Parks, campuses and shopping precincts sweep their footpaths every day, by hand or with ride-on machines too wide to use among people. They need a tracked outdoor sweeping robot that finds its own way, picks up leaves, paper, twigs and grit, and carries them until one person empties it without tools. Two people must be able to lift it into a van.

It works among pedestrians, so an emergency stop to ISO 13850 must halt travel and sweeping, and a careless foot on its front end must not break it. It stays out in rain.

It charges at existing docks. Their tongue is 150 mm wide and 30 mm high, reaches in 100 mm, and has two contacts 44 mm apart, 85 mm above the ground, at 54.6 V and 9 A.

The maker builds small cleaning machines. Its press brake folds sheet up to 3 mm, and it has no metal welding.

| Item | Target or limit |
|---|---|
| Volume | 1,000 a year for five years |
| Length, width, height | 1,000, 650, 550 mm at most |
| Empty mass | 55 kg at most |
| Swept width | 500 mm at least |
| Speed | 0.7 m/s at least |
| Ramp, loaded | 15 % |
| Ledge crossed without hard contact | 10 mm |
| Litter | twigs 15 mm thick, grit 4 mm |
| Litter carried | 8 kg, 12 litres at least |
| Supply | 48 V, 410 W on average, for 2.3 h |
| Foot on the front end | 200 N downward |
| Air temperature | -10 to 40 °C |
| Works cost, tooling included | 4,000 euros at most |

---

**What the pavement asks**

I take 50 kg for the machine and 8 kg for litter: 58 kg, or 570 N. A 15 % ramp takes 570 × 0.148 = 84 N, and rolling drag, at a tenth of the weight, another 57 N. Turning on the spot is harder, because the tracks scrub sideways. The foot on the front sizes the nose, and the ledge sizes the running gear.

**Getting litter above the battery**

A roller that throws litter straight into a bin is the simplest sweeper. That bin has to lie low behind the roller. Between frame sides 346 apart and 81 high, 12 litres need 430 of length; the frame's floor has 315, and the battery wants it too.

Suction alone is the other way. A nozzle 500 wide and 20 off the ground needs 0.5 × 0.02 × 17.5 = 175 litres a second.

So I combine them. Two side brushes sweep 550 wide and push litter inward. A roller 260 long flicks it into a duct, and a blower lifts it into a bin above the battery. The riser is only 76 × 54, so 72 litres a second rise at 17.5 m/s. Grit of 4 mm needs about 16 m/s. The price is 250 W, most of the power budget.

**Four short tracks, not two long ones**

Two long tracks would save two drives. But a rigid track with wheels 556 apart tips over a 10 mm ledge under its middle, and the roller, 217 ahead, then hangs 10 × 217 / 278 = 7.8 mm above the paving. The roller's cradle can only drop 5.8 mm, so it would stop sweeping.

I use four pods that rock 10 degrees each way, on pivots 356 apart. With the front pods up on the ledge and the rear ones still below it, the roller hangs only 10 × 39 / 356 = 1.1 mm high, which its float follows. While the front pods climb, it can lift off by about 2 mm for a moment. All four pods are identical, so one set of tools makes 4,000 a year. The cost aim decides that.

**A drive inside the sprocket**

Turning needs about 0.7 × 570 × 178 / 250 = 284 N at the belts, or 71 N × 0.0557 m = 4.0 N m a sprocket. A 100 W motor gives 0.32 N m × 20 × 0.85 = 5.4 N m through a 20:1 planetary reducer. At 140 rpm, 14 teeth of 25 mm pitch give 0.82 m/s.

Motor, reducer and brake sit in a turned aluminium housing inside the sprocket. Two 6813 bearings on that housing carry the belt, so the reducer sees torque only. Sprocket and idler are moulded in PBT-GF30, which takes up little water, and their bearing seats are bored afterwards. The rubber belt is cured onto two woven carcasses that carry its pull.

The pivot shaft is stainless, 25 across with a 15 bore for the motor's lead. The whole 570 N on one pod gives 570 × 42 / 1,335 = 18 MPa at its root.

**Arms that a foot may land on**

Each brush hangs on a die-cast aluminium arm that pivots on a 16 mm cross shaft. One actuator lifts both arms by 11 degrees, and lowers them by 5 as bristles wear. It has 10 N m for arms that weigh 4. Each arm can also float upward alone.

A foot on a head's front edge stands 200 ahead of the shaft. The actuator's pin, 38 behind it, then takes 200 × 200 / 38 = 1,050 N. With the arms' weight that makes 1,160 N, against 2,000 N that the self-locking screw holds. The shaft sees 56 MPa where it leaves its bracket.

The load ends in the deck, a 3 mm aluminium sheet propped by two rails whose horns reach to 284 behind that foot. Over its full 420 width it sees 200 × 284 / 630 = 90 MPa, and about double if only the near half works. That is too close to the yield of 5052, so the deck is 6061-T6.

A 30 W geared motor turns each brush with 0.095 × 25 × 0.8 = 1.9 N m at 120 rpm. Only the arm's own weight presses the bristles down, with at most 2 / 0.15 = 13 N; at 0.1 m and a friction of 0.5 they ask 0.7.

**Roller and air way**

An 80 W motor drives the roller through a guarded toothed belt, 50:15, for 0.8 N m at 900 rpm. Its cradle swings freely. The duct's floor slopes at 32 degrees, so stones too heavy to rise slide back, and a plug opens the duct for cleaning. It is two PP halves, welded. The cartridge filter has 1.4 m², so air passes it at 0.05 m/s. Exhaust runs by hose to a box behind 21 slots in the tail.

**Frame, hull and shells**

The frame is one folded channel of 3 mm S355, bolted to everything else, because the maker can fold it and cannot weld. Deck, bulkhead and rails are also laser-cut sheet with pressed-in nuts, and need no tools of their own. The doubly curved outside is moulded: PP for the hull, ASA for the shells, frosted PC for the bin's wall so that its filling shows. Five years' volume spreads those moulds over 5,000 robots. Nose and tail share one lens.

**Power, stop and cables**

410 W for 2.3 h is 943 Wh. A 48 V, 20 Ah pack of 960 Wh would fall short once it had lost 2 % of its capacity, so I buy one of 25 Ah and 1,200 Wh. Its 65 cells of 5 Ah, 21 across and 70 long, lie in holders of 22.5 pitch, up to 12 abreast, two deep and three high. That takes 270 × 142 × 68 of a case of 280 × 170 × 76, and leaves room for the protection board at one end. The pack feeds a fuse, a contactor and three sealed drivers. The stop button breaks the contactor's coil circuit, which cuts the track and cleaning drives and lets the track brakes fall in; it also cuts the lift's supply. Brush cables run inside the arms, and the bin carries none.

**Building it and reaching into it**

The hull slides over the frame and the four pods bolt on. Roller cradle, chamber and rails follow. The deck arrives with sensors, lidar turret and arms already fitted. Battery and driver shelf go in through a hatch under the bin, and come out the same way. Board, bulkhead with duct and blower, shells, bin and lid close it.

To empty it, the user turns a latch, raises the lid and lifts the bin by two grips. The filter is held by four knurled nuts. Pod covers snap off for belt and tension.

**Check against the brief**

- Size: 872 × 580 × 484 with the lid shut, within the limits of 1,000 × 650 × 550 before handles and bumper are added; to be checked with them, as both ends share the 128 of length that are left.
- Mass: 50 kg by estimate; to be tested on the scales. The lift by two people is missed, as it needs handles tied to the frame, each for up to 55 × 9.81 / 2 = 270 N, as they and the bumper are lifted too. Their place, with room for hands above the rocking tracks, and their fixing have to be worked out before the lift is tested and the robot released. So has what they and the bumper add to the 50 kg, of which the limit leaves 5.
- Swept width: met, 550 against 500.
- Speed: met, 0.82 m/s against 0.7.
- Ramp: 141 N asked, 4 × 5.4 / 0.0557 = 388 N available; grip on wet paving to be tested.
- Ledge: met for 10. The belly is 20 up, and the roller's belt guard 14 at the bottom of its float.
- Litter: to be tested, also with a dusty filter. Below 0.076 × 0.054 × 16 = 0.066 m³ a second, 4 mm grit stays down, and the blower must grow.
- Bin: volume met, about 15 litres against 12 below the inlet (60 high × 0.128 m² + 55 × 0.157 m², less 1.2 for the filter); the 8 kg to be tested.
- Running time: met with a new pack in mild air, 1,200 / 410 = 2.93 h. It lasts 2.3 h until age and frost together take a fifth; what -10 °C takes is to be tested. Blower, roller and brushes alone are rated 250 + 80 + 60 = 390 W, so the average of 410 W has to be measured at work. Lithium-ion cells must not be charged below 0 °C; for that the pack needs a heater, which isn't in the model yet.
- Foot on the front: to be tested with the bumper on. That puts the foot further ahead, so the loads on the lift's screw and the deck have to be worked out again. I expect the head to sink by up to 20 mm and spring back.
- Rain, temperature, finding its way and emergency stop: to be tested. ISO 13850 also wants yellow behind the stop button, where the panel is still dark, and performance level c, which has to be worked out for the single contactor.
- Dock: contacts 44 apart and 85 up, as asked, and rated 10 A for its 9; the tongue's reach past the tail's bumper is to be checked.
- Cost: not costed, so the 4,000 euros aren't shown; parts, work and tooling have to be priced before release. Identical pods, the shared lens and untooled sheet parts serve it; four track drives and two arm dies work against it.

Some weak spots stay open. The bristles end 15 inside the tracks' outer edges, so a strip along a wall stays unswept; the buyer has yet to be asked about it. There is no bumper; range sensors must see people. That is not enough: before release, a pressure-sensitive bumper at both ends must break the contactor's coil circuit at a touch. Its give has to be worked out from the stopping distance and the time that contactor and brakes take to act, within the brief's length. Full speed takes 0.82² / (2 × 0.5 × 9.81) = 0.069 m at a grip of 0.5, but the contacts lie 49 inside the tracks' ends, so the dock's tongue leaves the tail's bumper only 100 - 49 = 51. The controller must therefore hold reversing to 0.3 m/s, a limit still to be set. That takes 0.3² / (2 × 0.5 × 9.81) = 0.009 m, and leaves 42 for the brakes' delay and the squeezed bumper. The model does not yet have the handles or the bumper. The roller cannot be lifted, so it wears on every trip until its cradle gets a lift. New bristles, lowered by more than 2.5 degrees while a front pod is dipped to its stop, can brush the cleats; the controller has to be taught to lower them less.

design.py (build123d, millimetres) builds the pieces and their assembly, and ends with product, the parts list, where each made piece names the folder of its shop programs. Its other words: bodies: what moves as one, the first standing still; joins: how the copies of a body hold; joints: a tree, each at 0 in the pose drawn; stops: copies that meet at the end of a range; loops: pins that close a linkage; couples: gears, screws, belts and cables; followers: pushed along until they touch; rolls: how it runs on the floor; cables: drawn only; order: each copy with the way it comes from, and how far; show: about six seconds of the product at work; along: threaded on before the wire is fixed; bends: pressed aside as the other moves; limbs: a latch, tab or flap that bends as part of its piece; carries: the load of its use; yearly: how many are made in a year; spec: the ratings, loads, sizes and flows of such a product; drives: what moves each axis; tools: tool points with their payload. Part 1 of 4:

FILE: design.py
"""Tracked outdoor sweeping robot: four track pods, two brush arms, roller, suction bin and lidar turret.

x runs to the rear, z up, the left side is at -y. Pieces that occur once are drawn in the robot's own frame;
pod pieces lie with z along their axle, outward from the belt's inner edge.
"""

from contextlib import contextmanager
from functools import cache
from math import acos, atan2, cos, degrees, hypot, pi, radians, sin, sqrt, tan

from build123d import *


# ---- general
WALL = 3  # mouldings and castings
SHEET = 3  # frame, deck and brackets
BEND_R = 4
DRAFT = 0.6  # least mould draft, degrees
CLEAR = {3: 3.4, 4: 4.5, 5: 5.5, 6: 6.6, 8: 9}  # clearance holes by screw size
PILOT = {2.9: 2.3, 3.5: 2.8, 4.2: 3.4, 4.8: 3.8}  # cored holes for thread-forming screws

# ---- body: a plan of four tangent arcs to the quarter
BODY_X, BODY_A, BODY_B = 8, 312, 236  # middle, half length and half width at the belt band
PLAN_TURNS, SHOULDER_R, CORNER_R = (0, 4, 16, 80, 90), 346, 131
LEAN = 1.7  # of the walls above the band
BELLY_Z, FOOT_Z, BAND_Z, BIN_Z, RIM_Z, TOP_Z = 20, 188, 219, 282, 426, 438
SEAM_X, SEAM_GAP = -59.5, 1
RIB_PITCH, RIB_DEPTH, RIB_LOW = 2, 0.2, 40  # the fine ribbing of band and hull
LENS_HALF, LENS_Z, LENS_R, LENS_LAP = 182, 198, 19, 4
SHELL_FLANGE, BIN_FLANGE, BIN_SPOT = 30, 16, 1.7
# Hull sections: height, inset of the tail, length ahead of the middle, front shoulder and corner radii, inset of the flanks.
# The flanks stay inside the belts up to the top of a pod's rocking
HULL_ROWS = [
    (20, 54, 166, 130, 55, 54), (21, 47.5, 172, 136, 61, 47.5), (23, 43.5, 176, 140, 65, 43.5), (27, 39, 181, 145, 70, 39),
    (33, 36, 184, 148, 73, 36), (40, 35, 186, 150, 75, 35), (112, 33.5, 194, 150, 75, 33.5), (120, 32.5, 195, 150, 75, 32.5),
    (127, 30, 196, 150, 75, 32), (138, 24.5, 198, 150, 76, 30.5), (143, 22, 202, 155, 78, 29.5), (148, 19.5, 213, 170, 88, 28),
    (155, 16, 234, 210, 116, 23.5), (163, 12, 255, 260, 140, 17.5), (172, 7.5, 277, 305, 145, 11), (181, 3.2, 298, 335, 138, 4.6),
    (187, 0.5, 311.5, 345.5, 130.5, 0.5), (188, 0.4, 311.6, 345.6, 130.6, 0.4),
]
CHIN_X, CHIN_Z = -110, 114  # the hull is stepped back below its chin for the roller hood
HULL_BOSSES = [(x, s * y) for x, y in ((-112, 207), (20, 217), (205, 202), (262, 168)) for s in (-1, 1)]
HULL_PADS = [(x, s * 105) for x in (-85, 156) for s in (-1, 1)]
BELLY_DRAINS = [(x, s * 140) for x in (-60, 200) for s in (-1, 1)]
SCUPPERS = [(x, s * y) for x, y in ((-60, 228), (60, 228.5), (150, 223.5)) for s in (-1, 1)]  # from the band into the hull
LOUVRES, LOUVRE = [(y, 105.5 + 10 * k) for y in (-62, 0, 62) for k in range(7)], (58, 5.5)  # 7,200 mm2 of exhaust slots in the tail, the lowest of which drain its box
CONTACTS, MAIN_SWITCH, CONTACT_D = [(-22, 85), (22, 85)], (0, 58), 16

# ---- lidar turret
TURRET_X, TURRET_R, TURRET_LOW, TURRET_BULGE, TURRET_SEAM, TURRET_TOP = -242, 70, 320, 366, 421, 484
TURRET_FOOT_R = 54
EYE_Y, EYE_Z, EYE_D = 39, 463, 20
TURRET_SCREWS = [(TURRET_X + x, s * 43) for x in (-8, 20) for s in (-1, 1)]
CAP_SCREW_R, CAP_SEAT, LIDAR_LEAD_X = 57, 453, TURRET_X - 30
TONGUE_T, TONGUE_H, TONGUE_GAP = 1.2, 5, 0.6  # the housing reaches up inside the cap, so that rain runs off outside
GUTTER_R, GUTTER_T, GUTTER_Z, GUTTER_TOP = 78.5, 2.5, 412, 433  # under the gap between cap and top panel

# ---- track pods
POD_X, POD_Y, AXLE_Z = 178, 210, 63.5  # pivots; inner edge of the belts
WHEEL_X, BELT_W, PITCH_R, WHEEL_R, BELT_R = 100, 80, 55.7, 54.7, 60
CLEATS, CLEAT_FOOT, CLEAT_TOP, CLEAT_W = 28, 17, 11, 76
LUGS, TEETH, LUG_H, LUG_W, LUG_FOOT, LUG_TOP = 30, 14, 6, 18, 10, 7
COVER_R, COVER_T, COVER_EDGE = 50, 2.5, 74.5
PLATE_T, POD_MID = 5, BELT_W / 2  # all inside a pod
PLATE_R, PLATE_FRONT = 47, -95  # 7.7 inside the belt, and 4.7 inside it with the idler slack
CARCASS_W, CARCASS_Z = 25, (3, 52)
WHEEL_W, WEB_Z, SEAT_Z, TOOTH, TOOTH_R = 26, 10, 12, 11.6, 48.5  # of one wheel half, from the belt's middle
IDLER_SCREW_R = 30
GUIDE_L, GUIDE_T, GUIDE_W, GUIDE_TOP = 96, 22, 57, 54.2
GUIDE_SCREWS = [(a * 40, b * 39.5) for a in (-1, 1) for b in (-1, 1)]
BRIDGE_Y, BRIDGE_WEB, HOOK_X, HOOK_W, HOOK_T, BARB = (30.2, 48), (-16, -6), 25, 10, 1.5, 0.8
BUFFER_X, BUFFER_D, BUFFER_POCKET, TANG_W, TANG_T, TANG_Z, ROCK = 26, 14, 8, 14, 5, 41.7, 10
HUB_SCREW_R, HOUSING_SCREW_R, REDUCER_SCREW_R, MOTOR_SCREW_R, FLANGE_SCREW_R = 25, 37.5, 24.5, 26, 25
HOUSING_END, REDUCER_Z, MOTOR_Z, BRAKE_Z, LEAD_Z = (60, 65), 37, 17, 6, 10.2
LEAD_NOTCH, NOTCH_TOP, PIVOT_BORE = 8, 13.5, 15  # the motor's lead is laid in the notch, and its 13 mm plug passes through the pivot
OUTPUT_D, OUTPUT_PILOT, OUTPUT_SEAL, OUTPUT_SCREW_R, DISC_R, DISC_T = 28, 8, 35, 10, 53.3, 2
BRAKE_DISC_D, BRAKE_DISC_Z = 27, (12, 15)
TENSIONER_X, TENSIONER_SCREW_Y, TENSION = -66, 10, (-7, 8)  # takes up 14 of the belt's length, and gives 16
TRACK_RATIO = 20

# ---- brush arms
BRUSH_X, BRUSH_Y = -424, 168
HEAD_R, HEAD_Z, BRISTLE_R = 50, 67, 107
SPLAY, FALL = 16, 18
ARM_TOP, ARM_LOW, ARM_TOP_0, ARM_LOW_0 = 182.5, 143, 145, 95.5  # level part; heights over the brush axis
HEAD_BLEND = 8  # between the head and the arm's underside
ROOT_BLEND = [(137.5, 0), (143.5, 5.5), (148.5, 5), (155.5, 4), (163.5, 4), (172.5, 4.5), (180.5, 4), (186.5, 0)]  # between the hull and the arm's flank: height, reach along the arm
ROOT_W, ROOT_GAP, ROOT_SILL = 11, 1.8, 141  # the blend's width, and the arm's play in the hull
SNOUT_X, SNOUT_Z, SNOUT_R = -292.5, 141.5, 14  # the hull runs forward between the arms and covers the lift
WIPER_X, WIPER_INSET, WIPER_T = (-285, -250), 7, 6  # over the lift's shaft, where the arm squeezes it by 0.5 to 2.6
LIFT_X, LIFT_Z, LIFT_ARM, LIFT_RANGE, FLOAT_END = -274, 167, 38, (-5, 11), 12  # the shaft lies just behind the band's edge, where the arms' tops so hardly rise
PIN_X = LIFT_X + LIFT_ARM  # the lift's pin bears on a ledge of each arm, which is free to drop away from it
LIFT_D, LIFT_BUSH, PIN_D, PIN_END_D, CROSS_PIN_D = 16, 18, 12, 10, 4
HEAD_EYE_Z, HEAD_EYE_D, HEAD_EYE_SINK, HEAD_DRAIN_R = 105, 16, 1.5, 37
ARM_END_X, ARM_END_TURN, TAIL_X, TAIL_FALL = -192, 9.5, -222, 6  # inside the hull the arm's top falls away, and its end follows the wall
ARM_INNER_Y, ARM_WEB_Y, LUG_T = 82, 128, 7
ARM_LEAD_Y, SHAFT_END, SHAFT_CLIP = 108, 141, 135.8
HEAD_FLOOR, BRUSH_SCREW_R, ARM_COVER_T = 75, 21, 2.5
ARM_WELLS = [(-39, -10), (117, 0)]  # cover screws, along and across the arm
CHEEK_Y, LINK_Y, LINK_T, LINK_W, ACTUATOR_Z, ROD_HOLE, ROD_FORK = 77.5, 69, 8, 24, 298, 40, 20
BRACKET_X, BRACKET_TONGUE = (LIFT_X - LINK_W / 2, PIN_X - 10), (PIN_X + 24, 42)
STAND_SCREWS = [(PIN_X + a * 14, b * 30) for a in (-1, 1) for b in (-1, 1)]
CHEEK_SCREWS = [(LIFT_X + x, s * 64) for x in (-2, 19) for s in (-1, 1)]  # close beside each cheek, the first over the shaft
BRACKET_SCREWS = STAND_SCREWS + CHEEK_SCREWS

# ---- frame and roller
FRAME_Y, FRAME_LOW, FRAME_TOP, FRAME_LIP, FRAME_NOSE, FRAME_TAIL, FLOOR_X = 176, 26, 110, 150, -230, 212, (-147, 168)
FLANGE_Y, RAIL_X, RAIL_T, SHELF_FRONT = 161, (-100, 165), 2, -44
RAIL_HORN, HORN_ROOT, HORN_TIP, HORN_Y = 90, 66, 16, 188  # a rail's ends reach out under the deck: how far, their depths, their flange's edge
RAIL_FEET = [(x, s * FLANGE_Y) for x in (-85, -22, 87, 150) for s in (-1, 1)]  # all but the first pair hold the shelf too
RAIL_TOPS = [(x, s * 192) for x in (-85, 32.5, 150) for s in (-1, 1)]
HOOD_SCREWS = [(x, s * FLANGE_Y) for x in (-221, -203) for s in (-1, 1)]
ROLLER_X, ROLLER_D, ROLLER_L, ROLLER_WALL_X = -217, 100, 260, -158
TUFT_PITCH, ROLLER_SCREWS = 15.2, [(0, -106), (0, 106)]
CRADLE_Y, CRADLE_X, CRADLE_BACK, CHEEK_END, ROLLER_FLOAT = 133, -84, -59, -152, (-2.5, 4)
CHEEK_Z = (31.8, 100.6)  # these edges meet the frame's floor and the hood's roof at the ends of the float
CHEEK_LOW = 22
SIDE_SKIRT, SIDE_SKIRT_SCREWS = [(-257, 8, 3), (-166, 4, 3), (-166, 33.5, 2), (-257, 33.5, 2)], [(-249, 28), (-184, 28)]
ROLLER_MOTOR, ROLLER_MOTOR_SCREW_R, CUP_SCREW_R = (-121.2, 72), 20, 22
PULLEY_TEETH, PULLEY_PITCH, PULLEY_Y = (15, 50), 3, (140, 152)  # HTD 3M, belt 297 long
GUARD_R, GUARD_T, GUARD_Y, GUARD_BACK, GUARD_Z = 30, 2, 158, -97, (38, 93.5)
GUARD_SCREWS = [(-172, 88), (-249, 57)]
HOOD_FRONT, HOOD_LOW, HOOD_R = -274, 52, 42
WALL_FEET = [(-135, y) for y in (-95, 0, 95)]
SKIRT_SCREWS, REAR_SKIRT_Z, FRONT_SKIRT_Z, SKIRT_T = (-114, -38, 38, 114), 37, 61, 2
BATTERY_X, BATTERY_Y, BATTERY_H, BATTERY_FOOT = (-20, 150), 140, 76, 5
BATTERY_SCREWS = [(x, s * 30) for x in (BATTERY_X[0] - 8, BATTERY_X[1] + 8) for s in (-1, 1)]

# ---- deck and air way
DECK_Z = FOOT_Z + WALL + SHEET
BULKHEAD_X, BULKHEAD_Y = -66, 220
HATCH_X, HATCH_Y = (-34, 200), 171  # under the bin: the way to fuse, drivers, battery and the rear pods' screws
HATCH_SCREWS = [(x, s * (HATCH_Y + 7)) for x in (-18, 84, 186) for s in (-1, 1)]
PORT_W, PORT_H, PORT_Z = 76, 64, 337
RISER = 54
MOUTH_X, MOUTH_Z, DUCT_BACK = -150.8, (46, 46 + RISER), BULKHEAD_X - 2.45
DUCT_FLOOR, DUCT_ROOF = 32, 48  # degrees: what is too heavy to rise slides back out, and a stick 200 long goes round the bend
CLEANOUT_AT, CLEANOUT_D = (0, 250), 60  # a rubber plug, reached with the bin out
OUTLET_Y, OUTLET_Z, OUTLET = 125, 355, 70
FILTER_D, FILTER_L, FILTER_FLANGE, FILTER_FLANGE_T = 126, 290, 128, 4  # 1.4 m2 at 0.05 m/s; the air enters its guard at 0.6 m/s
BLOWER_SCREW_R, EXHAUST, EXHAUST_D = 45, (-107, 101), 63
HOSE_D, HOSE_R, HOSE_TOP, HOSE_Z, HOSE_OUT, HOSE_IN, HOSE_IN_X = 67, 63, 282, 152.5, 29, 45, 100  # it turns out to run beside the drivers, and in again behind them
PLENUM_X, PLENUM_Y, PLENUM_Z, PLENUM_T, SPIGOT_L = 224, (-99, 138), (101, 185.5), 2.5, 21  # the box that spreads the exhaust over the louvres
LANE_Y = EXHAUST[1] + HOSE_R * (1 + sin(radians(HOSE_OUT)) - cos(radians(HOSE_OUT)))
SPIGOT_AT = (LANE_Y - 2 * HOSE_R * (1 - cos(radians(HOSE_IN))), HOSE_Z)
TUB_Z, TUB_INSET, TUB_FRONT, TUB_FEET = BAND_Z + WALL, 14, -29, 211  # the bin's floor lies 115 under its inlet and 70 under the filter
TUB_GATE = (110, 0)
GRIP_X, GRIP_Y, GRIP_SLOT, GRIP_BAR, GRIP_DROP = 125, 208, (100, 26), 14, 10  # one in each side of the bin's flange, under the lid
DUCT_SCREWS = [(s * (PORT_W / 2 + 11), z) for s in (-1, 1) for z in (PORT_Z - 22, PORT_Z + PORT_H + 8)]
FILTER_SCREWS = [(OUTLET_Y + a * 54, OUTLET_Z + b * 54) for b in (-1, 1) for a in (-1, 1)]
FLAP_SCREWS = [(y, PORT_Z + PORT_H + 14) for y in (-30, 0, 30)]
BULKHEAD_FEET = [(BULKHEAD_X + 16, y) for y in (-160, -60, 60, 160)]
BIN_PEGS = [(SEAM_X + 14, s * 204) for s in (-1, 1)]
POSTS = [(-228, s * 176) for s in (-1, 1)]
PANEL_SCREWS = POSTS + [(-84, s * 208) for s in (-1, 1)]
STAND_Y, STAND_HALF, ACTUATOR_LEAD_Z = 16, 24, 266
HINGE_X, HINGE_Z, HINGE_Y, LID_OPEN, LID_MOST = -75, TOP_Z + 5, 130, 100, 105
HINGE_SCREWS = [(-87, s * HINGE_Y + b * 11) for s in (-1, 1) for b in (-1, 1)]
LID_SCREWS = [(-44, y) for _, y in HINGE_SCREWS]
KEEPERS, KEEPER_W, KEEPER_T, KEEPER_Z, KEEPER_RIB = (-100, 0, 100), 30, 1.6, RIM_Z - 7, 60  # under the lid, behind the bin's front flange
LATCH_X, STOP_BUTTON, START_BUTTON, PANEL_HOLE = 276, (-205, 112), (-205, -112), 22
WELL_D, WELL_Z = 64, TOP_Z - 9  # sinks the stop button under the lidar's beam

# ---- electrics
BOX_X, BOX_Y, BOX_H = (-208, -76), (-184, -70), 58
BOARD_AT, BOARD, BOARD_T, BOARD_Z = (-142, -139), (120, 80), 1.6, DECK_Z + 7
BOARD_HOLES = [(a * 55, b * 35) for a in (-1, 1) for b in (-1, 1)]
BOARD_SCREWS = [(BOARD_AT[0] + x, BOARD_AT[1] + y) for x, y in BOARD_HOLES]
BOX_SCREWS, BOX_LOW = [(-190, BOX_Y[0] - 7), (-102, BOX_Y[0] - 7), (BOX_X[0] - 7, -120), (-170, BOX_Y[1] + 7)], DECK_Z + 2
PLUG_ROW = 31  # both rows of plugs, from the board's middle line
DOWN_PLUGS = {"supply": -22, "coil": -12, "drives": -1, "tail": 13, "left head": 28, "right head": 43}
UP_PLUGS = {"nose": -41, "lift": -21, "stop": -3, "computer": 16, "switches": 38}
LOOM_Y, LOOM_X, BLOWER_LEAD_X = -83, (-172, -93), -155
SENSOR_SPOTS = [(138, 287, 20), (88, 297, 8), (42, 297, 0)]  # y, reach from the middle, turn
SENSOR_ROWS = {-1: ("Range sensor", "Lamp"), 1: ("Drop sensor", "Lamp", "Range sensor")}  # of nose and tail, from the outside in
MODULE, MODULE_SCREWS, MODULE_PLUG = (16, 24, 20), [(23, -7), (23, 7)], (9, 12)
# Sealed units with two ears: size, and the sockets on their top
UNITS = {
    "Track driver": ((120, 66, 24), {"front": (-50, 0), "rear": (50, 0), "power": (15, 0), "in": (-20, -18), "out": (-20, 18)}),
    "Cleaning driver": ((60, 120, 24), {-1: (-18, -45), "roller": (-18, -15), "blower": (-18, 15), 1: (-18, 45), "in": (18, -45), "power": (18, 0), "out": (18, 45)}),
    "Contactor": ((46, 34, 36), {"in": (14, 6), "out": (-14, 6), "coil": (0, -10)}),
    "Fuse": ((44, 24, 22), {"in": (14, 0), "out": (-14, 0)}),
    "Bus block": ((60, 44, 22), {"plus": (-22, -10), "minus": (22, 10), -1: (2, -10), 1: (0, 10), "cleaning": (-22, 10)}),
    "Computer": ((100, 80, 36), {"power": (-25, -25), "camera": (-25, 20), "lidar": (0, 0), "antenna": (30, 20)}),
    "Bin switch": ((30, 20, 12), {"in": (-7, 0), "out": (7, 0)}),
}
SHELF_UNITS = [("Track driver", 60, -120), ("Track driver", 60, 70), ("Cleaning driver", 0, -25), ("Contactor", 88, -68), ("Fuse", 132, -29), ("Bus block", 84, 13)]
COMPUTER_AT, BIN_SWITCH_AT, EAR, SOCKET = (-145, 345), (-200, 277), 6, 4
BARS, BAR_X = {"Lid switch": (-60, 30), "Antenna": (40, 90)}, -75  # on the bulkhead's flange: y and length
SWITCH_BACK, PLUNGER_D, PLUNGER_L, PLUNGER_TRAVEL = 12, 3, 9, 2  # the shut lid holds the plunger in; the contact opens when it is half way out
PLUNGER_X, PLUNGER_AT, STRIKER_W, STRIKER_H = -60.5, (BARS["Lid switch"][0], RIM_Z + 3), 24, 4  # its tip, and the tab on the lid that presses it
BATTERY_PLUGS = {"plus": (-46, 85), "minus": (52, 85), -1: (-12, 55), 1: (12, 55), "switch": (0, 80)}
BATTERY_AUX = (-100, 92)


# ---- features
ADD, CUT, KEEP = Mode.ADD, Mode.SUBTRACT, Mode.INTERSECT
FOOT = (Align.CENTER, Align.CENTER, Align.MIN)
O = [(0, 0)]


def slope(angle):
    return tan(radians(angle))


def ring_of(r, count, start=0, at=(0, 0)):
    return [(at[0] + r * cos(radians(start + 360 * k / count)), at[1] + r * sin(radians(start + 360 * k / count))) for k in range(count)]


def point(axis, along, u, v):
    """u and v are the other two coordinates, in the order x, y, z."""
    return {"X": (along, u, v), "Y": (u, along, v), "Z": (u, v, along)}[axis]


def rod(d, a, b, spots=O, axis="Z", mode=ADD, end=None):
    """A round from a to b along the axis at each spot; with end, a cone that has that diameter at b."""
    way = point(axis, 1 if b > a else -1, 0, 0)
    with Locations(*[Plane(point(axis, a, u, v), z_dir=way).location for u, v in spots]):
        return Cone(d / 2, end / 2, abs(b - a), align=FOOT, mode=mode) if end else Cylinder(d / 2, abs(b - a), align=FOOT, mode=mode)


def bore(d, a, b, spots=O, axis="Z", end=None):
    return rod(d, a, b, spots, axis, CUT, end)


def boss(d, root, tip, spots=O, axis="Z", mode=ADD, draft=DRAFT):
    """A drafted round that is d across at its tip."""
    return rod(d + 2 * abs(tip - root) * slope(draft), root, tip, spots, axis, mode, d)


def block(x0, x1, y0, y1, z0, z1, mode=ADD):
    with Locations(((x0 + x1) / 2, (y0 + y1) / 2, (z0 + z1) / 2)):
        return Box(abs(x1 - x0), abs(y1 - y0), abs(z1 - z0), mode=mode)


def outline(corners, axis="Z", at=0):
    """A flat face through corners (u, v) or (u, v, radius)."""
    edges, ends = [], []
    for before, here, after in zip(corners[-1:] + corners[:-1], corners, corners[1:] + corners[:1]):
        p, a, b = (Vector(point(axis, at, *c[:2])) for c in (here, before, after))
        r = here[2] if len(here) > 2 else 0
        if not r:
            ends.append((p, None, p))
            continue
        a, b = (a - p).normalized(), (b - p).normalized()
        half = acos(a.dot(b)) / 2
        ends.append((p + a * (r / tan(half)), p + (a + b).normalized() * (r / sin(half) - r), p + b * (r / tan(half))))
    for (start, middle, end), (following, _, _) in zip(ends, ends[1:] + ends[:1]):
        if middle is not None:
            edges.append(Edge.make_three_point_arc(start, middle, end))
        if (following - end).length > 1e-6:
            edges.append(Edge.make_line(end, following))
    return Face(Wire(edges))


def rect(u0, u1, v0, v1, r=0, grow=0):
    (u0, u1), (v0, v1), r = sorted((u0, u1)), sorted((v0, v1)), r and max(r + grow, 0.2)
    return [(u0 - grow, v0 - grow, r), (u1 + grow, v0 - grow, r), (u1 + grow, v1 + grow, r), (u0 - grow, v1 + grow, r)]


def about(at, w, h, r=0, grow=0):
    return rect(at[0] - w / 2, at[0] + w / 2, at[1] - h / 2, at[1] + h / 2, r, grow)


def prism(corners, a, b, axis="Z", mode=ADD):
    return extrude(outline(corners, axis, a), amount=abs(b - a), dir=point(axis, 1 if b > a else -1, 0, 0), mode=mode)


def taper(corners, a, other, b, axis="Z", mode=ADD):
    return loft([outline(corners, axis, a), outline(other, axis, b)], ruled=True, mode=mode)


def pad(u0, u1, v0, v1, root, tip, r=0, axis="Z", mode=ADD, draft=DRAFT):
    """A drafted rib, pad or pocket that has these sizes at its tip."""
    return taper(rect(u0, u1, v0, v1, r, abs(tip - root) * slope(draft)), root, rect(u0, u1, v0, v1, r), tip, axis, mode)


def turned(section, mode=ADD):
    """A solid of revolution about z through (radius, z)."""
    return revolve(outline(section, "Y"), Axis.Z, mode=mode)


def folded(line, t=SHEET, r=BEND_R):
    """The section of a sheet with square bends: line is one face, and the metal lies to its left."""
    ways = [Vector(b[0] - a[0], b[1] - a[1]).normalized() for a, b in zip(line, line[1:])]
    near, far = [], []
    for k, p in enumerate(line):
        a, b = ways[max(k - 1, 0)], ways[min(k, len(ways) - 1)]
        turn = a.cross(b).Z
        shift = (a + b if turn else a) * t
        near.append((*p, r + t if turn > 0 else r if turn else 0))
        far.append((p[0] - shift.Y, p[1] + shift.X, r if turn > 0 else r + t if turn else 0))
    return near + far[::-1]


def hexagon(across):
    return ring_of(across / sqrt(3), 6)


# ---- the skin
def quarter(a, b, shoulder, corner):
    """Ends and middles of the four arcs from the flank (0, b) round to the end (a, 0)."""
    turns = [radians(t) for t in PLAN_TURNS]
    run = [sin(v) - sin(u) for u, v in zip(turns, turns[1:])]
    fall = [cos(u) - cos(v) for u, v in zip(turns, turns[1:])]
    da, db = a - shoulder * run[1] - corner * run[2], b - shoulder * fall[1] - corner * fall[2]
    det = run[0] * fall[3] - run[3] * fall[0]
    radii = ((da * fall[3] - db * run[3]) / det, shoulder, corner, (db * run[0] - da * fall[0]) / det)
    points = [(0, b)]
    for r, u, v in zip(radii, turns, turns[1:]):
        x, y = points[-1]
        points += [(x + r * (sin(t) - sin(u)), y + r * (cos(t) - cos(u))) for t in ((u + v) / 2, v)]
    return points


def plan(z, inset=0, front=None, flank=None):
    """The body's outline at height z; front is (length, shoulder, corner) where the nose differs from the tail, flank the sides' own inset."""
    tail = (BODY_A - inset, SHOULDER_R - inset, CORNER_R - inset)
    points = []
    for way, (a, shoulder, corner) in ((1, tail), (-1, front or tail)):
        q = quarter(a, BODY_B - (flank or inset), shoulder, corner)
        points += [(BODY_X + way * x, way * y, z) for x, y in q[:7] + [q[8]] + [(x, -y) for x, y in q[6:0:-1]]]
    points.append(points[0])
    return Face(Wire([Edge.make_three_point_arc(*points[k:k + 3]) for k in range(0, len(points) - 1, 2)]))


def lean(z):
    return (z - BAND_Z) * slope(LEAN)


def seam(z):
    return SEAM_X + (z - BAND_Z) * slope(DRAFT)


def skin(z0, z1, inset=0, mode=ADD):
    """The upper body between two heights, inset from its outer face."""
    return loft([plan(z, lean(z) + inset) for z in (z0, z1)], ruled=True, mode=mode)


def beyond_seam(way, offset, mode=CUT):
    """All that lies behind (1) or ahead of (-1) the seam's plane, moved back by offset."""
    low, high, far = BAND_Z - 50, TOP_Z + 50, way * 2 * BODY_A
    return prism([(seam(low) + offset, low), (far, low), (far, high), (seam(high) + offset, high)], -2 * BODY_B, 2 * BODY_B, "Y", mode)


def hull_row(z):
    low, high = next((a, b) for a, b in zip(HULL_ROWS, HULL_ROWS[1:]) if z <= b[0])
    return [u + (v - u) * (z - low[0]) / (high[0] - low[0]) for u, v in zip(low[1:], high[1:])]


def hull_plan(z, side=0, nose=0, tail=0, row=None):
    inset, length, shoulder, corner, flank = row or hull_row(z)
    return plan(z, inset + tail, (length - nose, shoulder - side, corner - side), flank + side)


@cache
def hull_skin(wall=0):
    """The hull's ribbed outside, or with wall the smooth room inside it."""
    if not wall:
        step = RIB_PITCH // 2
        levels = [(r[0], 0) for r in HULL_ROWS if r[0] < RIB_LOW] + [(z, RIB_DEPTH * (k % 2)) for k, z in enumerate(range(RIB_LOW, FOOT_Z - 1, step))]
        sections = [hull_plan(z, sunk, sunk, sunk) for z, sunk in levels + [(FOOT_Z - 1, 0), (FOOT_Z, 0)]]
    else:
        sections = []
        for before, row, after in zip(HULL_ROWS[:1] + HULL_ROWS, HULL_ROWS[:-1], HULL_ROWS[1:-1] + HULL_ROWS[-2:-1]):
            slopes = [abs(after[k] - before[k]) / (after[0] - before[0]) for k in (5, 2, 1)]  # of flank, nose and tail
            if row[0] < RIB_LOW:  # the round of the belly
                tilt = pi / 2 if row[0] == BELLY_Z else atan2(slopes[0], 1)
                sections.append(hull_plan(row[0] + wall * sin(tilt), *[wall * cos(tilt)] * 3, row[1:]))
            else:
                sections.append(hull_plan(row[0], *(wall * hypot(1, s) for s in slopes)))
        sections.append(hull_plan(FOOT_Z + 1, *(wall * hypot(1, s) - 0.2 for s in slopes), row[1:]))
    with BuildPart() as body:
        loft(sections, ruled=True)
    return body.part


def turret_section(grow=0, top=TURRET_SEAM):
    """Half of the turret's bowl: a drafted wall that curves in to a flat foot."""
    r = lambda z: TURRET_R + grow - (TURRET_SEAM - z) * slope(DRAFT)
    low, foot = TURRET_LOW - grow, TURRET_FOOT_R + grow / 2
    with BuildSketch(Plane.XZ) as section:
        with BuildLine():
            wall = Line((r(top), top), (r(TURRET_BULGE), TURRET_BULGE))
            TangentArc(wall @ 1, (foot, low), tangent=wall % 1)
            Polyline((foot, low), (0, low), (0, top), wall @ 0)
        make_face()
    return section.sketch


@cache
def turret_skin(grow=0, top=TURRET_SEAM):
    with BuildPart() as body:
        revolve(turret_section(grow, top), Axis.Z)
    return Pos(TURRET_X, 0) * body.part


ARM = Pos(BRUSH_X, -BRUSH_Y) * Rot(Z=SPLAY)  # the left arm's own frame: x along it from the brush axis to the root
ARM_REACH = 300


def on_arm(s, t=0, z=None):
    p = (ARM * Pos(s, t)).position
    return (p.X, p.Y) if z is None else (p.X, p.Y, z)


def arm_top(s):
    return min(ARM_TOP_0 + s * slope(FALL), ARM_TOP)


def arm_ridge(level, start, drop):
    """A side view's corners along the arm's top or underside, lowered by drop."""
    start -= drop / cos(radians(FALL))
    return [(-2 * HEAD_R, start - 2 * HEAD_R * slope(FALL)), ((level - drop - start) / slope(FALL), level - drop, 90 - drop), (ARM_REACH + 9, level - drop)]


@cache
def over_arm(drop=0):
    """All that lies above the arm's top, lowered by drop."""
    with BuildPart() as ridge:
        prism(arm_ridge(ARM_TOP, ARM_TOP_0, drop) + [(ARM_REACH + 9, 300), (-2 * HEAD_R, 300)], -150, 150, "Y")
    with BuildPart() as above:
        add(ARM * ridge.part)
        fall = lambda x: ARM_TOP - drop - (x - TAIL_X) * slope(TAIL_FALL)
        prism([(x, fall(x)) for x in (TAIL_X - 10, CHIN_X)] + [(CHIN_X, 290), (TAIL_X - 10, 290)], -200, -10, "Y")
    return above.part


def head_blend(r):
    """A fillet round the head, in the slope of the arm's underside."""
    sections = []
    for turn in (10, 30, 50, 70, 90):
        reach, drop = r + HEAD_BLEND * (1 - sin(radians(turn))) - 0.3, HEAD_BLEND * (1 - cos(radians(turn))) - 0.3
        with BuildSketch(Pos(0, 0, ARM_LOW_0 - drop) * Rot(Y=-FALL)) as section:
            Ellipse(reach / cos(radians(FALL)), reach, rotation=180)
        sections.append(section.sketch)
    with BuildPart() as blend:
        loft(sections)
    return blend.part


@cache
def arm_skin(inset=0, floor=0, draft=DRAFT):
    """The left arm with its head, open upward: inset from its sides, and floor above its underside."""
    high = FOOT_Z + 12
    r = lambda z: HEAD_R - inset + (z - ARM_TOP_0) * slope(draft)
    sides = (rect(0, ARM_REACH, 0.2 - r(HEAD_Z), r(HEAD_Z) - 0.2), HEAD_Z, rect(0, ARM_REACH, 0.2 - r(high), r(high) - 0.2), high)
    with BuildPart() as own:
        taper(*sides)
        prism(arm_ridge(ARM_LOW, ARM_LOW_0, -floor) + [(ARM_REACH + 9, 0), (-2 * HEAD_R, 0)], -60, 60, "Y", CUT)
        if not floor:
            with BuildPart():
                add(head_blend(r(ARM_LOW_0)))
                taper(*sides, mode=KEEP)
        low = HEAD_FLOOR + floor if floor else HEAD_Z
        rod(2 * r(low), low, high, end=2 * r(high))
    with BuildPart() as arm:
        add(ARM * own.part)
        flat = lambda z: -ARM_INNER_Y - inset + (z - LIFT_Z) * slope(draft)
        prism([(flat(0), 0), (0, 0), (0, 250), (flat(250), 250)], LIFT_X - 60, 0, "X", CUT)
        end = lambda z: (z - ARM_LOW) * slope(draft) - inset
        with BuildPart(mode=Mode.PRIVATE) as beyond:
            prism([(end(0), 0), (200, 0), (200, 250), (end(250), 250)], -150, 50, "Y")
        add(Pos(ARM_END_X, -ARM_INNER_Y) * Rot(Z=ARM_END_TURN) * beyond.part, mode=CUT)
    return arm.part


def along_belt(run, r):
    """The place at a distance along the belt's line of radius r, from the middle of its upper run: x along the belt, z outward."""
    half = 2 * WHEEL_X + pi * r
    laps, run = divmod(run + WHEEL_X, half)
    place = Pos(run - WHEEL_X, 0) if run <= 2 * WHEEL_X else Pos(WHEEL_X, 0) * Rot(Z=-degrees((run - 2 * WHEEL_X) / r))
    return Rot(Z=180 * laps) * place * Pos(0, 0, POD_MID) * Rot(X=-90)


# ---- body mouldings
@cache
def hull_step(grow=0):
    """What the step under the chin takes from the hull."""
    with BuildPart() as step:
        prism([(-400, 0), (CHIN_X + grow + 2, 0), (CHIN_X + grow, CHIN_Z + grow, 3 + grow), (-400, CHIN_Z + grow)], -300, 300, "Y")
    return step.part


@cache
def hull_mouth():
    """The opening through which frame and duct pass"""
    with BuildPart() as mouth:
        pad(CHIN_X - 20, CHIN_X + 8, -FRAME_Y - 6, FRAME_Y + 6, 0, CHIN_Z + WALL + 2, 2, draft=1)
        pad(MOUTH_X - 3, CHIN_X, -PORT_W / 2 - 6, PORT_W / 2 + 6, 0, CHIN_Z + WALL + 2, 4, draft=1)
    return mouth.part


def root_outline(grow=0):
    """Seen from above, the opening in the hull that the left arm's root fills."""
    side, inner, back = HEAD_R + ROOT_GAP + grow, ROOT_GAP - ARM_INNER_Y + grow, ARM_END_X + 30 + grow
    (x0, y0), front = on_arm(0, -side), on_arm(100, -side)
    return [front, (back, y0 + (back - x0) * slope(SPLAY)), (back, inner), (front[0], inner)]


@cache
def arm_windows():
    with BuildPart() as windows:
        taper(root_outline(), ROOT_SILL, root_outline(0.6), FOOT_Z + 5)
        mirror(about=Plane.XZ)
    return windows.part


@cache
def hull_snout(inset=0):
    """Its outside, or with inset the room in it"""
    back, top, half = ARM_END_X + 20 + inset, FOOT_Z - 0.5 + inset, ARM_INNER_Y + 2
    front = lambda z: SNOUT_X + inset + (FOOT_Z - z) * slope(1)
    floor = lambda x: SNOUT_Z + inset + (ARM_END_X - x) * slope(DRAFT)
    with BuildPart() as snout:
        prism([(front(top), top), (front(floor(SNOUT_X)), floor(SNOUT_X), SNOUT_R - inset), (back, floor(back)), (back, top)], -half, half, "Y")
    return snout.part


def hull_along_arm(z, t):
    """How far along the left arm the hull begins, at a height and a place across the arm."""
    inside = hull_plan(z) & Edge.make_line(on_arm(0, t, z), on_arm(ARM_REACH + 60, t, z))
    return min((ARM.inverse() * Pos(v)).position.X for v in inside.vertices())


@cache
def root_blends():
    """The coves in which the hull runs out into the arms' flanks; they die away at both ends."""
    edge, far, sections = -HEAD_R - ROOT_GAP, -HEAD_R - ROOT_GAP - ROOT_W, []
    for z, reach in ROOT_BLEND:
        sunk = 0 if reach else 2.5
        corner, out = hull_along_arm(z, edge) + sunk, hull_along_arm(z, far) + sunk + 1.2
        tip = corner - reach - 0.5
        with BuildSketch(Plane.XY.offset(z)) as section:
            with BuildLine():
                cove = Bezier((tip, edge - 1.4), (corner + 1, edge - 2), (out, far))
                Polyline(cove @ 1, (out + 8, far), (out + 8, edge + 0.6), (tip, edge + 0.6), cove @ 0)
            make_face()
        sections.append(section.sketch)
    with BuildPart() as blend:
        loft(sections, ruled=True)
    return [ARM * blend.part, mirrored(ARM * blend.part)]


def hull_ports(side):
    """Holes that the slides form: a pod's pivot in each flank (-1, 1), exhaust slots, contacts and main switch in the tail (0)"""
    with BuildPart() as ports:
        if side:
            boss(64, side * 330, side * 165, [(POD_X, AXLE_Z)], "Y")
        else:
            for spot in LOUVRES:
                taper(about(spot, *LOUVRE, 1.5, 90 * slope(DRAFT)), 360, about(spot, *LOUVRE, 1.5), 270, "X")
            rod(CONTACT_D, 265, 420, [*CONTACTS, MAIN_SWITCH], "X")
    return ports.part


@cache
def hull_pad_holes():
    with BuildPart() as holes:
        boss(12, BELLY_Z - 1, FRAME_LOW - WALL, HULL_PADS, draft=10)
        rod(CLEAR[5], BELLY_Z, FRAME_LOW + 1, HULL_PADS)
        boss(8, BELLY_Z - 1, BELLY_Z + WALL + 1, BELLY_DRAINS, draft=2)
    return holes.part


@cache
def make_hull():
    with BuildPart() as room:
        add(hull_skin(WALL))
        add(hull_step(WALL), mode=CUT)
        add(hull_snout(WALL))
        boss(9.6, 130, FOOT_Z, HULL_BOSSES, mode=CUT, draft=0.5)
        boss(17, BELLY_Z, FRAME_LOW, HULL_PADS, mode=CUT, draft=10)
    with BuildPart() as holes:
        boss(PILOT[4.8] - 0.6, FOOT_Z + 1, FOOT_Z - 42, HULL_BOSSES, draft=0.5)
        add(hull_skin(WALL - 0.8), mode=KEEP)
    with BuildPart() as hull:
        add([hull_skin(), hull_snout(), *root_blends()])
        add([room.part, hull_step(), hull_mouth(), arm_windows(), hull_pad_holes(), holes.part, *(hull_ports(side) for side in (-1, 0, 1))], mode=CUT)
    return hull.part


def plenum_body(inset=0):
    """A box that opens to the tail, with the hose's spigot on its front; with inset, the room in it."""
    (y0, y1), (z0, z1) = PLENUM_Y, PLENUM_Z
    with BuildPart() as body:
        pad(y0 + inset, y1 - inset, z0 + inset, z1 - inset, BODY_X + BODY_A + inset, PLENUM_X + inset, 8 - inset, "X", draft=1)
        boss(EXHAUST_D - 2 * inset, PLENUM_X + inset + 1, PLENUM_X - SPIGOT_L - inset, [SPIGOT_AT], "X")
    return body.part


@cache
def make_exhaust_box():
    """Welded to the hull all round the louvres, so that no exhaust gets into the hull"""
    with BuildPart() as box:
        add(plenum_body())
        add(plenum_body(PLENUM_T), mode=CUT)
        add(hull_skin(WALL), mode=KEEP)
    return box.part


def sensor_place(way, y, reach, turn):
    """A module behind the nose (-1) or tail (1) lens: its face at the origin, looking along its own -x."""
    return Pos(BODY_X, 0, DECK_Z) * Rot(Z=90 + 90 * way) * Pos(-reach, y) * Rot(Z=turn)


def flat_of(place, spots):
    return [((place * Pos(*s)).position.X, (place * Pos(*s)).position.Y) for s in spots]


SENSORS = {way: [(name, sensor_place(way, s * y, reach, -s * turn)) for s in (-1, 1) for name, (y, reach, turn) in list(zip(names, SENSOR_SPOTS))[::-s]]
           for way, names in SENSOR_ROWS.items()}
CAMERA_AT = sensor_place(-1, 0, *SENSOR_SPOTS[-1][1:])
SENSORS[-1].insert(2, ("Camera", CAMERA_AT))
SENSOR_SCREWS = [spot for row in SENSORS.values() for _, place in row for spot in flat_of(place, MODULE_SCREWS)]
TAIL_HOLE = flat_of(SENSORS[1][-1][1], [(44, 0)])[0]
DUCT_HOLE = rect(MOUTH_X - 3, BULKHEAD_X + 1, -PORT_W / 2 - 5, PORT_W / 2 + 5, 3)
BAND_HATCH = (HATCH_X[0] - 2, HATCH_X[1] + 2, -HATCH_Y - 11, HATCH_Y + 11)
BAND_WINDOWS = [BAND_HATCH, (-178, -68, 62, 160), (-178, -88, -160, -73)]


def hose_slot(low, high):
    """The exhaust hose's way through band and deck, in which it begins its bend"""
    with BuildSketch(Plane.XY.offset(low), mode=Mode.PRIVATE) as slot:
        SlotCenterPoint(ring_of(12, 1, HOSE_OUT, EXHAUST)[0], EXHAUST, HOSE_D + 4)
    return extrude(slot.sketch, amount=high - low, mode=CUT)


def lens_window(grow=0):
    return [(-LENS_HALF - grow, LENS_Z - grow, LENS_R + grow), (LENS_HALF + grow, LENS_Z - grow, LENS_R + grow),
            (LENS_HALF + grow + 1, BAND_Z + 12), (-LENS_HALF - grow - 1, BAND_Z + 12)]


def band_plan(z, inset=0):
    return plan(z, inset + (BAND_Z - z) * slope(0.75))


BAND_FINGERS = [(x, s) for x in (-85, -30, 100) for s in (-1, 1)]  # ribs that locate shell and bin


@cache
def band_notches():
    with BuildPart() as notches:
        for way in (-1, 1):
            prism(lens_window(), BODY_X + way * 240, BODY_X + way * 400, "X")
    return notches.part


@cache
def make_belt_band():
    """A shallow tray between hull and shells, notched at both ends for the lenses."""
    with BuildPart() as band:
        levels = range(FOOT_Z, BAND_Z, RIB_PITCH // 2)
        loft([band_plan(z, RIB_DEPTH * (k % 2)) for k, z in enumerate(levels)] + [band_plan(BAND_Z, 0.6)], ruled=True)
        loft([band_plan(z, WALL) for z in (FOOT_Z + WALL, BAND_Z + 1)], ruled=True, mode=CUT)
        add(band_notches(), mode=CUT)
        for x, s in BAND_FINGERS:
            edge = BODY_B - (x - BODY_X) ** 2 / 3950  # the flank's sag
            pad(x - 0.8, x + 0.8, s * (edge - 8), s * (edge - 1.5), FOOT_Z + 1, BAND_Z - 1)
            pad(x - 0.7, x + 0.7, s * (edge - 7.8), s * (edge - WALL - 0.7), BAND_Z - 2, BAND_Z + 6, draft=0.5)
        boss(14, FOOT_Z + 1, BAND_Z + 24, BIN_PEGS, draft=8)  # their taper draws the bin onto its gaskets
        boss(8.8, FOOT_Z - 1, BAND_Z + 21, BIN_PEGS, mode=CUT, draft=8)
        low, high = FOOT_Z - 1, FOOT_Z + WALL + 1
        for window in BAND_WINDOWS:
            prism(rect(*window, 6), low, high, mode=CUT)
        prism(DUCT_HOLE, low, high, mode=CUT)
        hose_slot(low, high)
        bore(ROD_HOLE, low, high, [(PIN_X, 0)])
        bore(9.96, low, high, RAIL_TOPS + BRACKET_SCREWS)  # for the limiters that take these screws' clamp
        bore(CLEAR[5], low, high, HULL_BOSSES)
        bore(12, low, high, POSTS + BULKHEAD_FEET)
        bore(5, low, high, SCUPPERS)
        bore(18, low, high, [TAIL_HOLE])
        bore(6, low, high, SENSOR_SCREWS + BOX_SCREWS)  # room for the tips of screws
    return band.part


@cache
def make_lens():
    """The nose's lens, with a lap that is bonded behind the band; the tail's is the same."""
    root, nose = BODY_X - 248, BODY_X - BODY_A - 2
    shrink = (root - nose) * slope(DRAFT)
    seen = lambda grow, fall: [*lens_window(grow)[:2], (LENS_HALF + grow, BAND_Z - 0.4 - fall), (-LENS_HALF - grow, BAND_Z - 0.4 - fall)]
    with BuildPart() as lap:
        loft([band_plan(z, WALL + 0.2) for z in (FOOT_Z, BAND_Z)], ruled=True)
        loft([band_plan(z, WALL + 1.4) for z in (FOOT_Z - 1, BAND_Z + 1)], ruled=True, mode=CUT)
        taper(seen(LENS_LAP, 0), root, seen(LENS_LAP, shrink), nose, "X", KEEP)
    with BuildPart() as lens:
        loft([band_plan(z) for z in (FOOT_Z, BAND_Z)], ruled=True)
        loft([band_plan(z, WALL + 0.5) for z in (FOOT_Z - 1, BAND_Z + 1)], ruled=True, mode=CUT)
        taper(seen(-0.3, 0), root, seen(-0.3 - shrink, shrink), nose, "X", KEEP)
        add(lap.part)
    return lens.part


@cache
def gutter_room():
    """The notch in the shell's rim in which the turret's gutter comes out"""
    with BuildPart() as room:
        boss(2 * GUTTER_R + 1.2, TOP_Z + 40, GUTTER_Z - 0.5, [(TURRET_X, 0)], draft=1)
    return room.part

@cache
def make_front_shell():
    with BuildPart() as upstand:  # inside the top panel's rim, against driven rain
        loft([plan(z, lean(RIM_Z) + inset) for z, inset in ((RIM_Z - 1, 4.2), (RIM_Z + 4, 4.4))], ruled=True)
        loft([plan(z, lean(RIM_Z) + inset) for z, inset in ((RIM_Z - 1, 6), (RIM_Z + 4, 5.8))], ruled=True, mode=CUT)
        prism([(seam(RIM_Z) - 5, RIM_Z - 1), (400, RIM_Z - 1), (400, TOP_Z), (seam(RIM_Z) - 5.5, TOP_Z)], -300, 300, "Y", CUT)
    with BuildPart() as shell:
        skin(BAND_Z, RIM_Z)
        skin(BAND_Z - 1, RIM_Z - WALL, WALL, CUT)
        skin(RIM_Z - WALL - 1, RIM_Z + 1, SHELL_FLANGE, CUT)
        add(upstand.part)
        beyond_seam(1, -SEAM_GAP / 2)
        add([turret_skin(0.8, TOP_Z + 40), gutter_room()], mode=CUT)
        bore(CLEAR[5], RIM_Z - WALL - 1, RIM_Z + 1, PANEL_SCREWS)
    return shell.part


def top_slab(inset, z0, z1, mode=ADD):
    """Top panel and lid as one, with their broken upper edge."""
    if inset:
        return skin(z0, z1, inset, mode)
    return loft([plan(z0, lean(z0)), plan(z1 - 2, lean(z1 - 2)), plan(z1 - 0.6, lean(z1) + 0.6), plan(z1, lean(z1) + 2)], ruled=True, mode=mode)


@cache
def panel_body(inset=0):
    with BuildPart() as body:
        top_slab(inset, RIM_Z + SEAM_GAP - bool(inset), TOP_Z - inset)
        edge = seam(RIM_Z) - SEAM_GAP / 2 - inset
        prism([(edge, RIM_Z - 1), (400, RIM_Z - 1), (400, TOP_Z + 1), (edge - 0.2, TOP_Z + 1)], -300, 300, "Y", CUT)
        boss(2 * (TURRET_R + 1.5 + inset), TOP_Z + 1, RIM_Z - 2, [(TURRET_X, 0)], mode=CUT, draft=1)
    return body.part


@cache
def striker_notch():
    """In the top panel's rear rim, where the lid's tab reaches the lid switch"""
    y, half = PLUNGER_AT[0], STRIKER_W / 2 + 2
    with BuildPart() as notch:
        pad(SEAM_X - 4, SEAM_X + 4, y - half, y + half, RIM_Z, TOP_Z - WALL, draft=5)
    return notch.part


@cache
def make_top_panel():
    with BuildPart() as panel:
        add(panel_body())
        add(panel_body(WALL), mode=CUT)
        pad(-320, TURRET_X, -50, 50, TOP_Z + 1, RIM_Z - 1, mode=CUT, draft=1)  # blunts the horns beside the turret
        under = TOP_Z - WALL + 1
        for x in (-160, -120):  # ribs, wells and holes
            pad(x - 0.7, x + 0.7, -205, 205, under, TOP_Z - 7)
        boss(15.5, under, RIM_Z, PANEL_SCREWS)
        boss(8.5, under, RIM_Z - WALL, HINGE_SCREWS)
        boss(WELL_D + 2 * WALL - 2, under, WELL_Z - WALL, [STOP_BUTTON], draft=10)
        boss(WELL_D, TOP_Z + 1, WELL_Z, [STOP_BUTTON], mode=CUT, draft=10)
        bore(4, RIM_Z - 1, WELL_Z + 1, [(STOP_BUTTON[0] - 26, STOP_BUTTON[1])])  # drain
        boss(10.5, TOP_Z + 1, RIM_Z + WALL, PANEL_SCREWS, mode=CUT)
        bore(CLEAR[5], RIM_Z - 1, TOP_Z, PANEL_SCREWS)
        boss(CLEAR[4], RIM_Z - WALL - 1, TOP_Z + 1, HINGE_SCREWS, mode=CUT)
        bore(PANEL_HOLE + 0.3, RIM_Z - 1, TOP_Z + 1, [STOP_BUTTON, START_BUTTON])
        add(striker_notch(), mode=CUT)
    return panel.part


@cache
def bin_body(z0, z1, inset=0):
    with BuildPart() as body:
        skin(z0, z1, inset)
        beyond_seam(-1, SEAM_GAP / 2 + inset)
    return body.part


@cache
def lid_body(inset=0):
    with BuildPart() as body:
        top_slab(inset, RIM_Z + SEAM_GAP - bool(inset), TOP_Z - inset)
        beyond_seam(-1, SEAM_GAP / 2 + inset)
    return body.part


@cache
def make_lid():
    under, bead = TOP_Z - WALL + 1, RIM_Z + 2
    with BuildPart() as rib:  # presses on the gasket
        for inset, thin, mode in ((7.5, 0.3, ADD), (9.5, -0.3, CUT)):
            with BuildPart(mode=mode):
                loft([plan(bead, lean(RIM_Z) + inset + thin), plan(under, lean(RIM_Z) + inset)], ruled=True)
                front = seam(RIM_Z) + inset
                prism([(front + thin, bead), (-400, bead), (-400, under), (front, under)], -300, 300, "Y", CUT)
    low, face = RIM_Z + SEAM_GAP, seam(RIM_Z) + SEAM_GAP / 2 + BIN_FLANGE + 0.1
    with BuildPart() as keeper:  # a rib whose nose, as the lid shuts, pushes the bin's front onto the port gaskets and holds it there
        pad(face + 1, 250, -0.6, 0.6, under, KEEPER_Z)
        prism([(face + 2 * KEEPER_T, KEEPER_Z), (LATCH_X, KEEPER_Z), (LATCH_X, bead + 1), (face + KEEPER_RIB, bead + 1)], -WALL, WALL, "Y", CUT)
        pad(face, face + KEEPER_T, -KEEPER_W / 2, KEEPER_W / 2, under, KEEPER_Z)
    with BuildPart() as lid:
        add(lid_body())
        add(lid_body(WALL), mode=CUT)
        add(rib.part)
        add([Pos(0, y) * keeper.part for y in KEEPERS])  # ribs, bosses and the switch's tab
        pad(PLUNGER_X, seam(low) + 2, PLUNGER_AT[0] - STRIKER_W / 2, PLUNGER_AT[0] + STRIKER_W / 2, low, low + STRIKER_H)
        for x in (30, 110, 190):
            pad(x - 0.7, x + 0.7, -195, 195, under, bead + 1.5)
        boss(7, under, bead + 1.2, LID_SCREWS)
        bore(PILOT[3.5], bead, TOP_Z + 1, LID_SCREWS)
        bore(PANEL_HOLE + 0.3, RIM_Z, TOP_Z + 1, [(LATCH_X, 0)])
    return lid.part


BIN_FACE = Pos(seam(BAND_Z) + SEAM_GAP / 2, 0, BAND_Z) * Rot(Y=DRAFT) * Pos(0, 0, -BAND_Z)  # the bin's leaning front: x = 0 on its outside


@cache
def bin_ports():
    """Inlet, outlet and screw holes in the bin's front"""
    with BuildPart() as ports:
        pad(-PORT_W / 2, PORT_W / 2, PORT_Z, PORT_Z + PORT_H, -80, 8, 6, "X", draft=1.5)
        boss(OUTLET, -80, 8, [(OUTLET_Y, OUTLET_Z)], "X", draft=1.5)
    with BuildPart() as screws:
        rod(CLEAR[3], 0, 8, FILTER_SCREWS + FLAP_SCREWS, "X")
        boss(6.4, -20, BIN_SPOT, FILTER_SCREWS + FLAP_SCREWS, "X", draft=1.5)
    return [BIN_FACE * ports.part, BIN_FACE * screws.part]


def grip_slot(side, grow=0):
    return rect(GRIP_X - GRIP_SLOT[0] / 2, GRIP_X + GRIP_SLOT[0] / 2, side * GRIP_Y, side * (GRIP_Y - GRIP_SLOT[1]), 10, grow)


@cache
def bin_mouth(z0, z1):
    """The opening in the bin's flange, and the slots of its two grips"""
    with BuildPart() as mouth:
        add(bin_body(z0, z1, BIN_FLANGE))
        for s in (-1, 1):
            lean_at = lambda z: (z - RIM_Z) * slope(LEAN)
            tab = lambda z: rect(GRIP_X - GRIP_SLOT[0] / 2, GRIP_X + GRIP_SLOT[0] / 2, s * BODY_B, s * (GRIP_Y - GRIP_SLOT[1]), 10, GRIP_BAR + lean_at(z))
            taper(tab(z0), z0, tab(z1), z1, mode=CUT)
            taper(grip_slot(s, -lean_at(z0)), z0, grip_slot(s, -lean_at(z1)), z1)
    return mouth.part


@cache
def make_bin_wall():
    under = RIM_Z - WALL
    with BuildPart() as rims:  # they stiffen the grips, and are kind to the fingers
        for s in (-1, 1):
            taper(grip_slot(s, 2.3), under + 1, grip_slot(s, 2), under - GRIP_DROP)
    with BuildPart() as wall:
        add(bin_body(BIN_Z, RIM_Z))
        add(bin_body(BIN_Z - 1, under, WALL), mode=CUT)
        add(rims.part)
        add([bin_mouth(under - GRIP_DROP - 1, RIM_Z + 1), *bin_ports()], mode=CUT)
    return wall.part


@cache
def bin_tub(inset=0):
    """The outside of the well in the bin's base, or with inset the room in it"""
    low, high = TUB_Z - WALL + inset, BIN_Z + 9
    draw = lambda z: inset + (high - z) * slope(LEAN)
    with BuildPart() as tub:
        loft([plan(z, TUB_INSET + draw(z)) for z in (low, high)], ruled=True)
        prism([(TUB_FRONT + draw(low - 1), low - 1), (-400, low - 1), (-400, high + 1), (TUB_FRONT + draw(high + 1), high + 1)], -300, 300, "Y", CUT)
    return tub.part


@cache
def make_bin_base():
    """The grey band, with the well that takes the litter inside it; the wall is bonded over its upstand."""
    with BuildPart() as upstand:
        add(bin_body(BIN_Z - 1, BIN_Z + 8, WALL + 0.1))
        with BuildPart(mode=CUT):
            loft([plan(BIN_Z - 2, lean(BIN_Z) + 5.6), plan(BIN_Z + 9, lean(BIN_Z) + 5.4)], ruled=True)
            prism([(seam(BIN_Z) + 6, BIN_Z - 2), (-400, BIN_Z - 2), (-400, BIN_Z + 9), (seam(BIN_Z) + 5.8, BIN_Z + 9)], -300, 300, "Y", CUT)
    with BuildPart() as room:
        add(bin_body(BAND_Z - 1, BIN_Z - WALL, WALL))
        add(bin_tub(), mode=CUT)
    with BuildPart() as base:
        add(bin_body(BAND_Z, BIN_Z))
        add([room.part, bin_tub(WALL)], mode=CUT)
        add(upstand.part)
        for y in (-150, -75, 0, 75, 150):  # floor ribs, on which it stands when it is set down
            pad(-15, 235, y - 0.75, y + 0.75, TUB_Z - 1, TUB_FEET)
        for x in (0, 110, 220):
            pad(x - 0.75, x + 0.75, -165, 165, TUB_Z - 1, TUB_FEET + 0.5)
        boss(5, TUB_Z - 1, TUB_FEET, [TUB_GATE])
    return base.part


@cache
def make_lid_gasket():
    with BuildPart() as gasket:
        for inset, mode in ((5, ADD), (12, CUT)):
            with BuildPart(mode=mode):
                extrude(plan(RIM_Z, lean(RIM_Z) + inset), amount=3, dir=(0, 0, 1))
                block(-400, seam(RIM_Z) + inset, -300, 300, RIM_Z, TOP_Z, CUT)
    return gasket.part


@cache
def make_turret_housing():
    """Its gutter lies under the gap round the cap and reaches up behind the top panel's collar."""
    waist, floor, draw = TURRET_R - (TURRET_SEAM - GUTTER_Z) * slope(DRAFT), GUTTER_Z + GUTTER_T, (GUTTER_TOP - GUTTER_Z) * slope(DRAFT)
    with BuildPart() as channel:
        turned([(0, GUTTER_Z), (GUTTER_R, GUTTER_Z), (GUTTER_R - draw, GUTTER_TOP), (GUTTER_R - GUTTER_T + draw, GUTTER_TOP), (GUTTER_R - GUTTER_T, floor, 1), (0, floor)])
    with BuildPart() as gutter:
        skin(GUTTER_Z - 1, RIM_Z, -0.3)
        skin(RIM_Z - 1, TOP_Z, WALL + 1.5)
        add(Pos(TURRET_X, 0) * channel.part, mode=KEEP)
    with BuildPart() as housing:
        add(turret_skin(0, GUTTER_Z))
        rod(2 * waist, GUTTER_Z, TURRET_SEAM, [(TURRET_X, 0)], end=2 * waist - 0.2)
        add(gutter.part)
        add(turret_skin(-WALL, TURRET_SEAM + 1), mode=CUT)
        inner, tip = TURRET_R - WALL, TURRET_SEAM + TONGUE_H
        rod(2 * (inner + TONGUE_T), TURRET_SEAM, tip, [(TURRET_X, 0)], end=2 * (inner + TONGUE_T) - 0.2)
        bore(2 * inner, TURRET_SEAM, tip, [(TURRET_X, 0)], end=2 * inner + 0.2)
        bore(CLEAR[4], TURRET_LOW - 1, TURRET_LOW + WALL + 1, TURRET_SCREWS)
        bore(12, TURRET_LOW - 1, TURRET_LOW + WALL + 1, [(LIDAR_LEAD_X, 0)])
        bore(4, TURRET_LOW - 1, TURRET_LOW + 15, [(TURRET_X, s * (TURRET_FOOT_R + 1)) for s in (-1, 1)])  # drains
    return housing.part


EYES, CAP_SCREWS = [(s * EYE_Y, EYE_Z) for s in (-1, 1)], ring_of(CAP_SCREW_R, 3, 60)


@cache
def cap_eyes():
    with BuildPart() as eyes:
        boss(EYE_D - 0.3, -TURRET_R - 60, -36, EYES, "X")
    return eyes.part


@cache
def make_lidar_cap():
    """The head that turns, with the eyes of sender and receiver."""
    low, under = TURRET_SEAM + SEAM_GAP, TURRET_TOP - WALL
    r = lambda z: TURRET_R - (z - low) * slope(DRAFT)
    with BuildPart() as cap:
        turned([(0, low), (r(low), low), (r(TURRET_TOP), TURRET_TOP, 1.5), (0, TURRET_TOP)])
        turned([(0, low), (r(low) - WALL + 0.4, low), (r(CAP_SEAT) - WALL, CAP_SEAT - 3), (r(under) - WALL - 0.2, under, 1), (0, under)], CUT)
        boss(2 * (TURRET_R - WALL + TONGUE_T + TONGUE_GAP) - 0.1, low - 1, low + TONGUE_H, mode=CUT)
        boss(7, TURRET_TOP - 1, CAP_SEAT, CAP_SCREWS, draft=0.5)
        boss(PILOT[3.5] - 0.3, CAP_SEAT - 1, under + 0.8, CAP_SCREWS, mode=CUT, draft=0.5)
        add(cap_eyes(), mode=CUT)
    return cap.part


# ---- brush arms
def well_top(s):
    """Where a cover's boss stands on the arm's screw well."""
    return round(arm_top(s)) - 19


BRUSH_AT = (BRUSH_X, -BRUSH_Y)
HEAD_EYE, HEAD_EYE_X = (-BRUSH_Y, HEAD_EYE_Z), BRUSH_X - HEAD_R + (ARM_TOP_0 - HEAD_EYE_Z) * slope(DRAFT)


@cache
def arm_notch():
    with BuildPart() as notch:  # the cables' way out, and the room over the ledge
        pad(ARM_END_X - 6, ARM_END_X + 14, -ARM_LEAD_Y - 7, -ARM_LEAD_Y + 7, FOOT_Z + 5, ARM_LOW + 5, draft=2)
        pad(PIN_X - 7, PIN_X + 7, -ARM_INNER_Y + 3, -ARM_INNER_Y - LUG_T - 3, FOOT_Z + 5, LIFT_Z - PIN_END_D / 2, draft=6)
    return notch.part
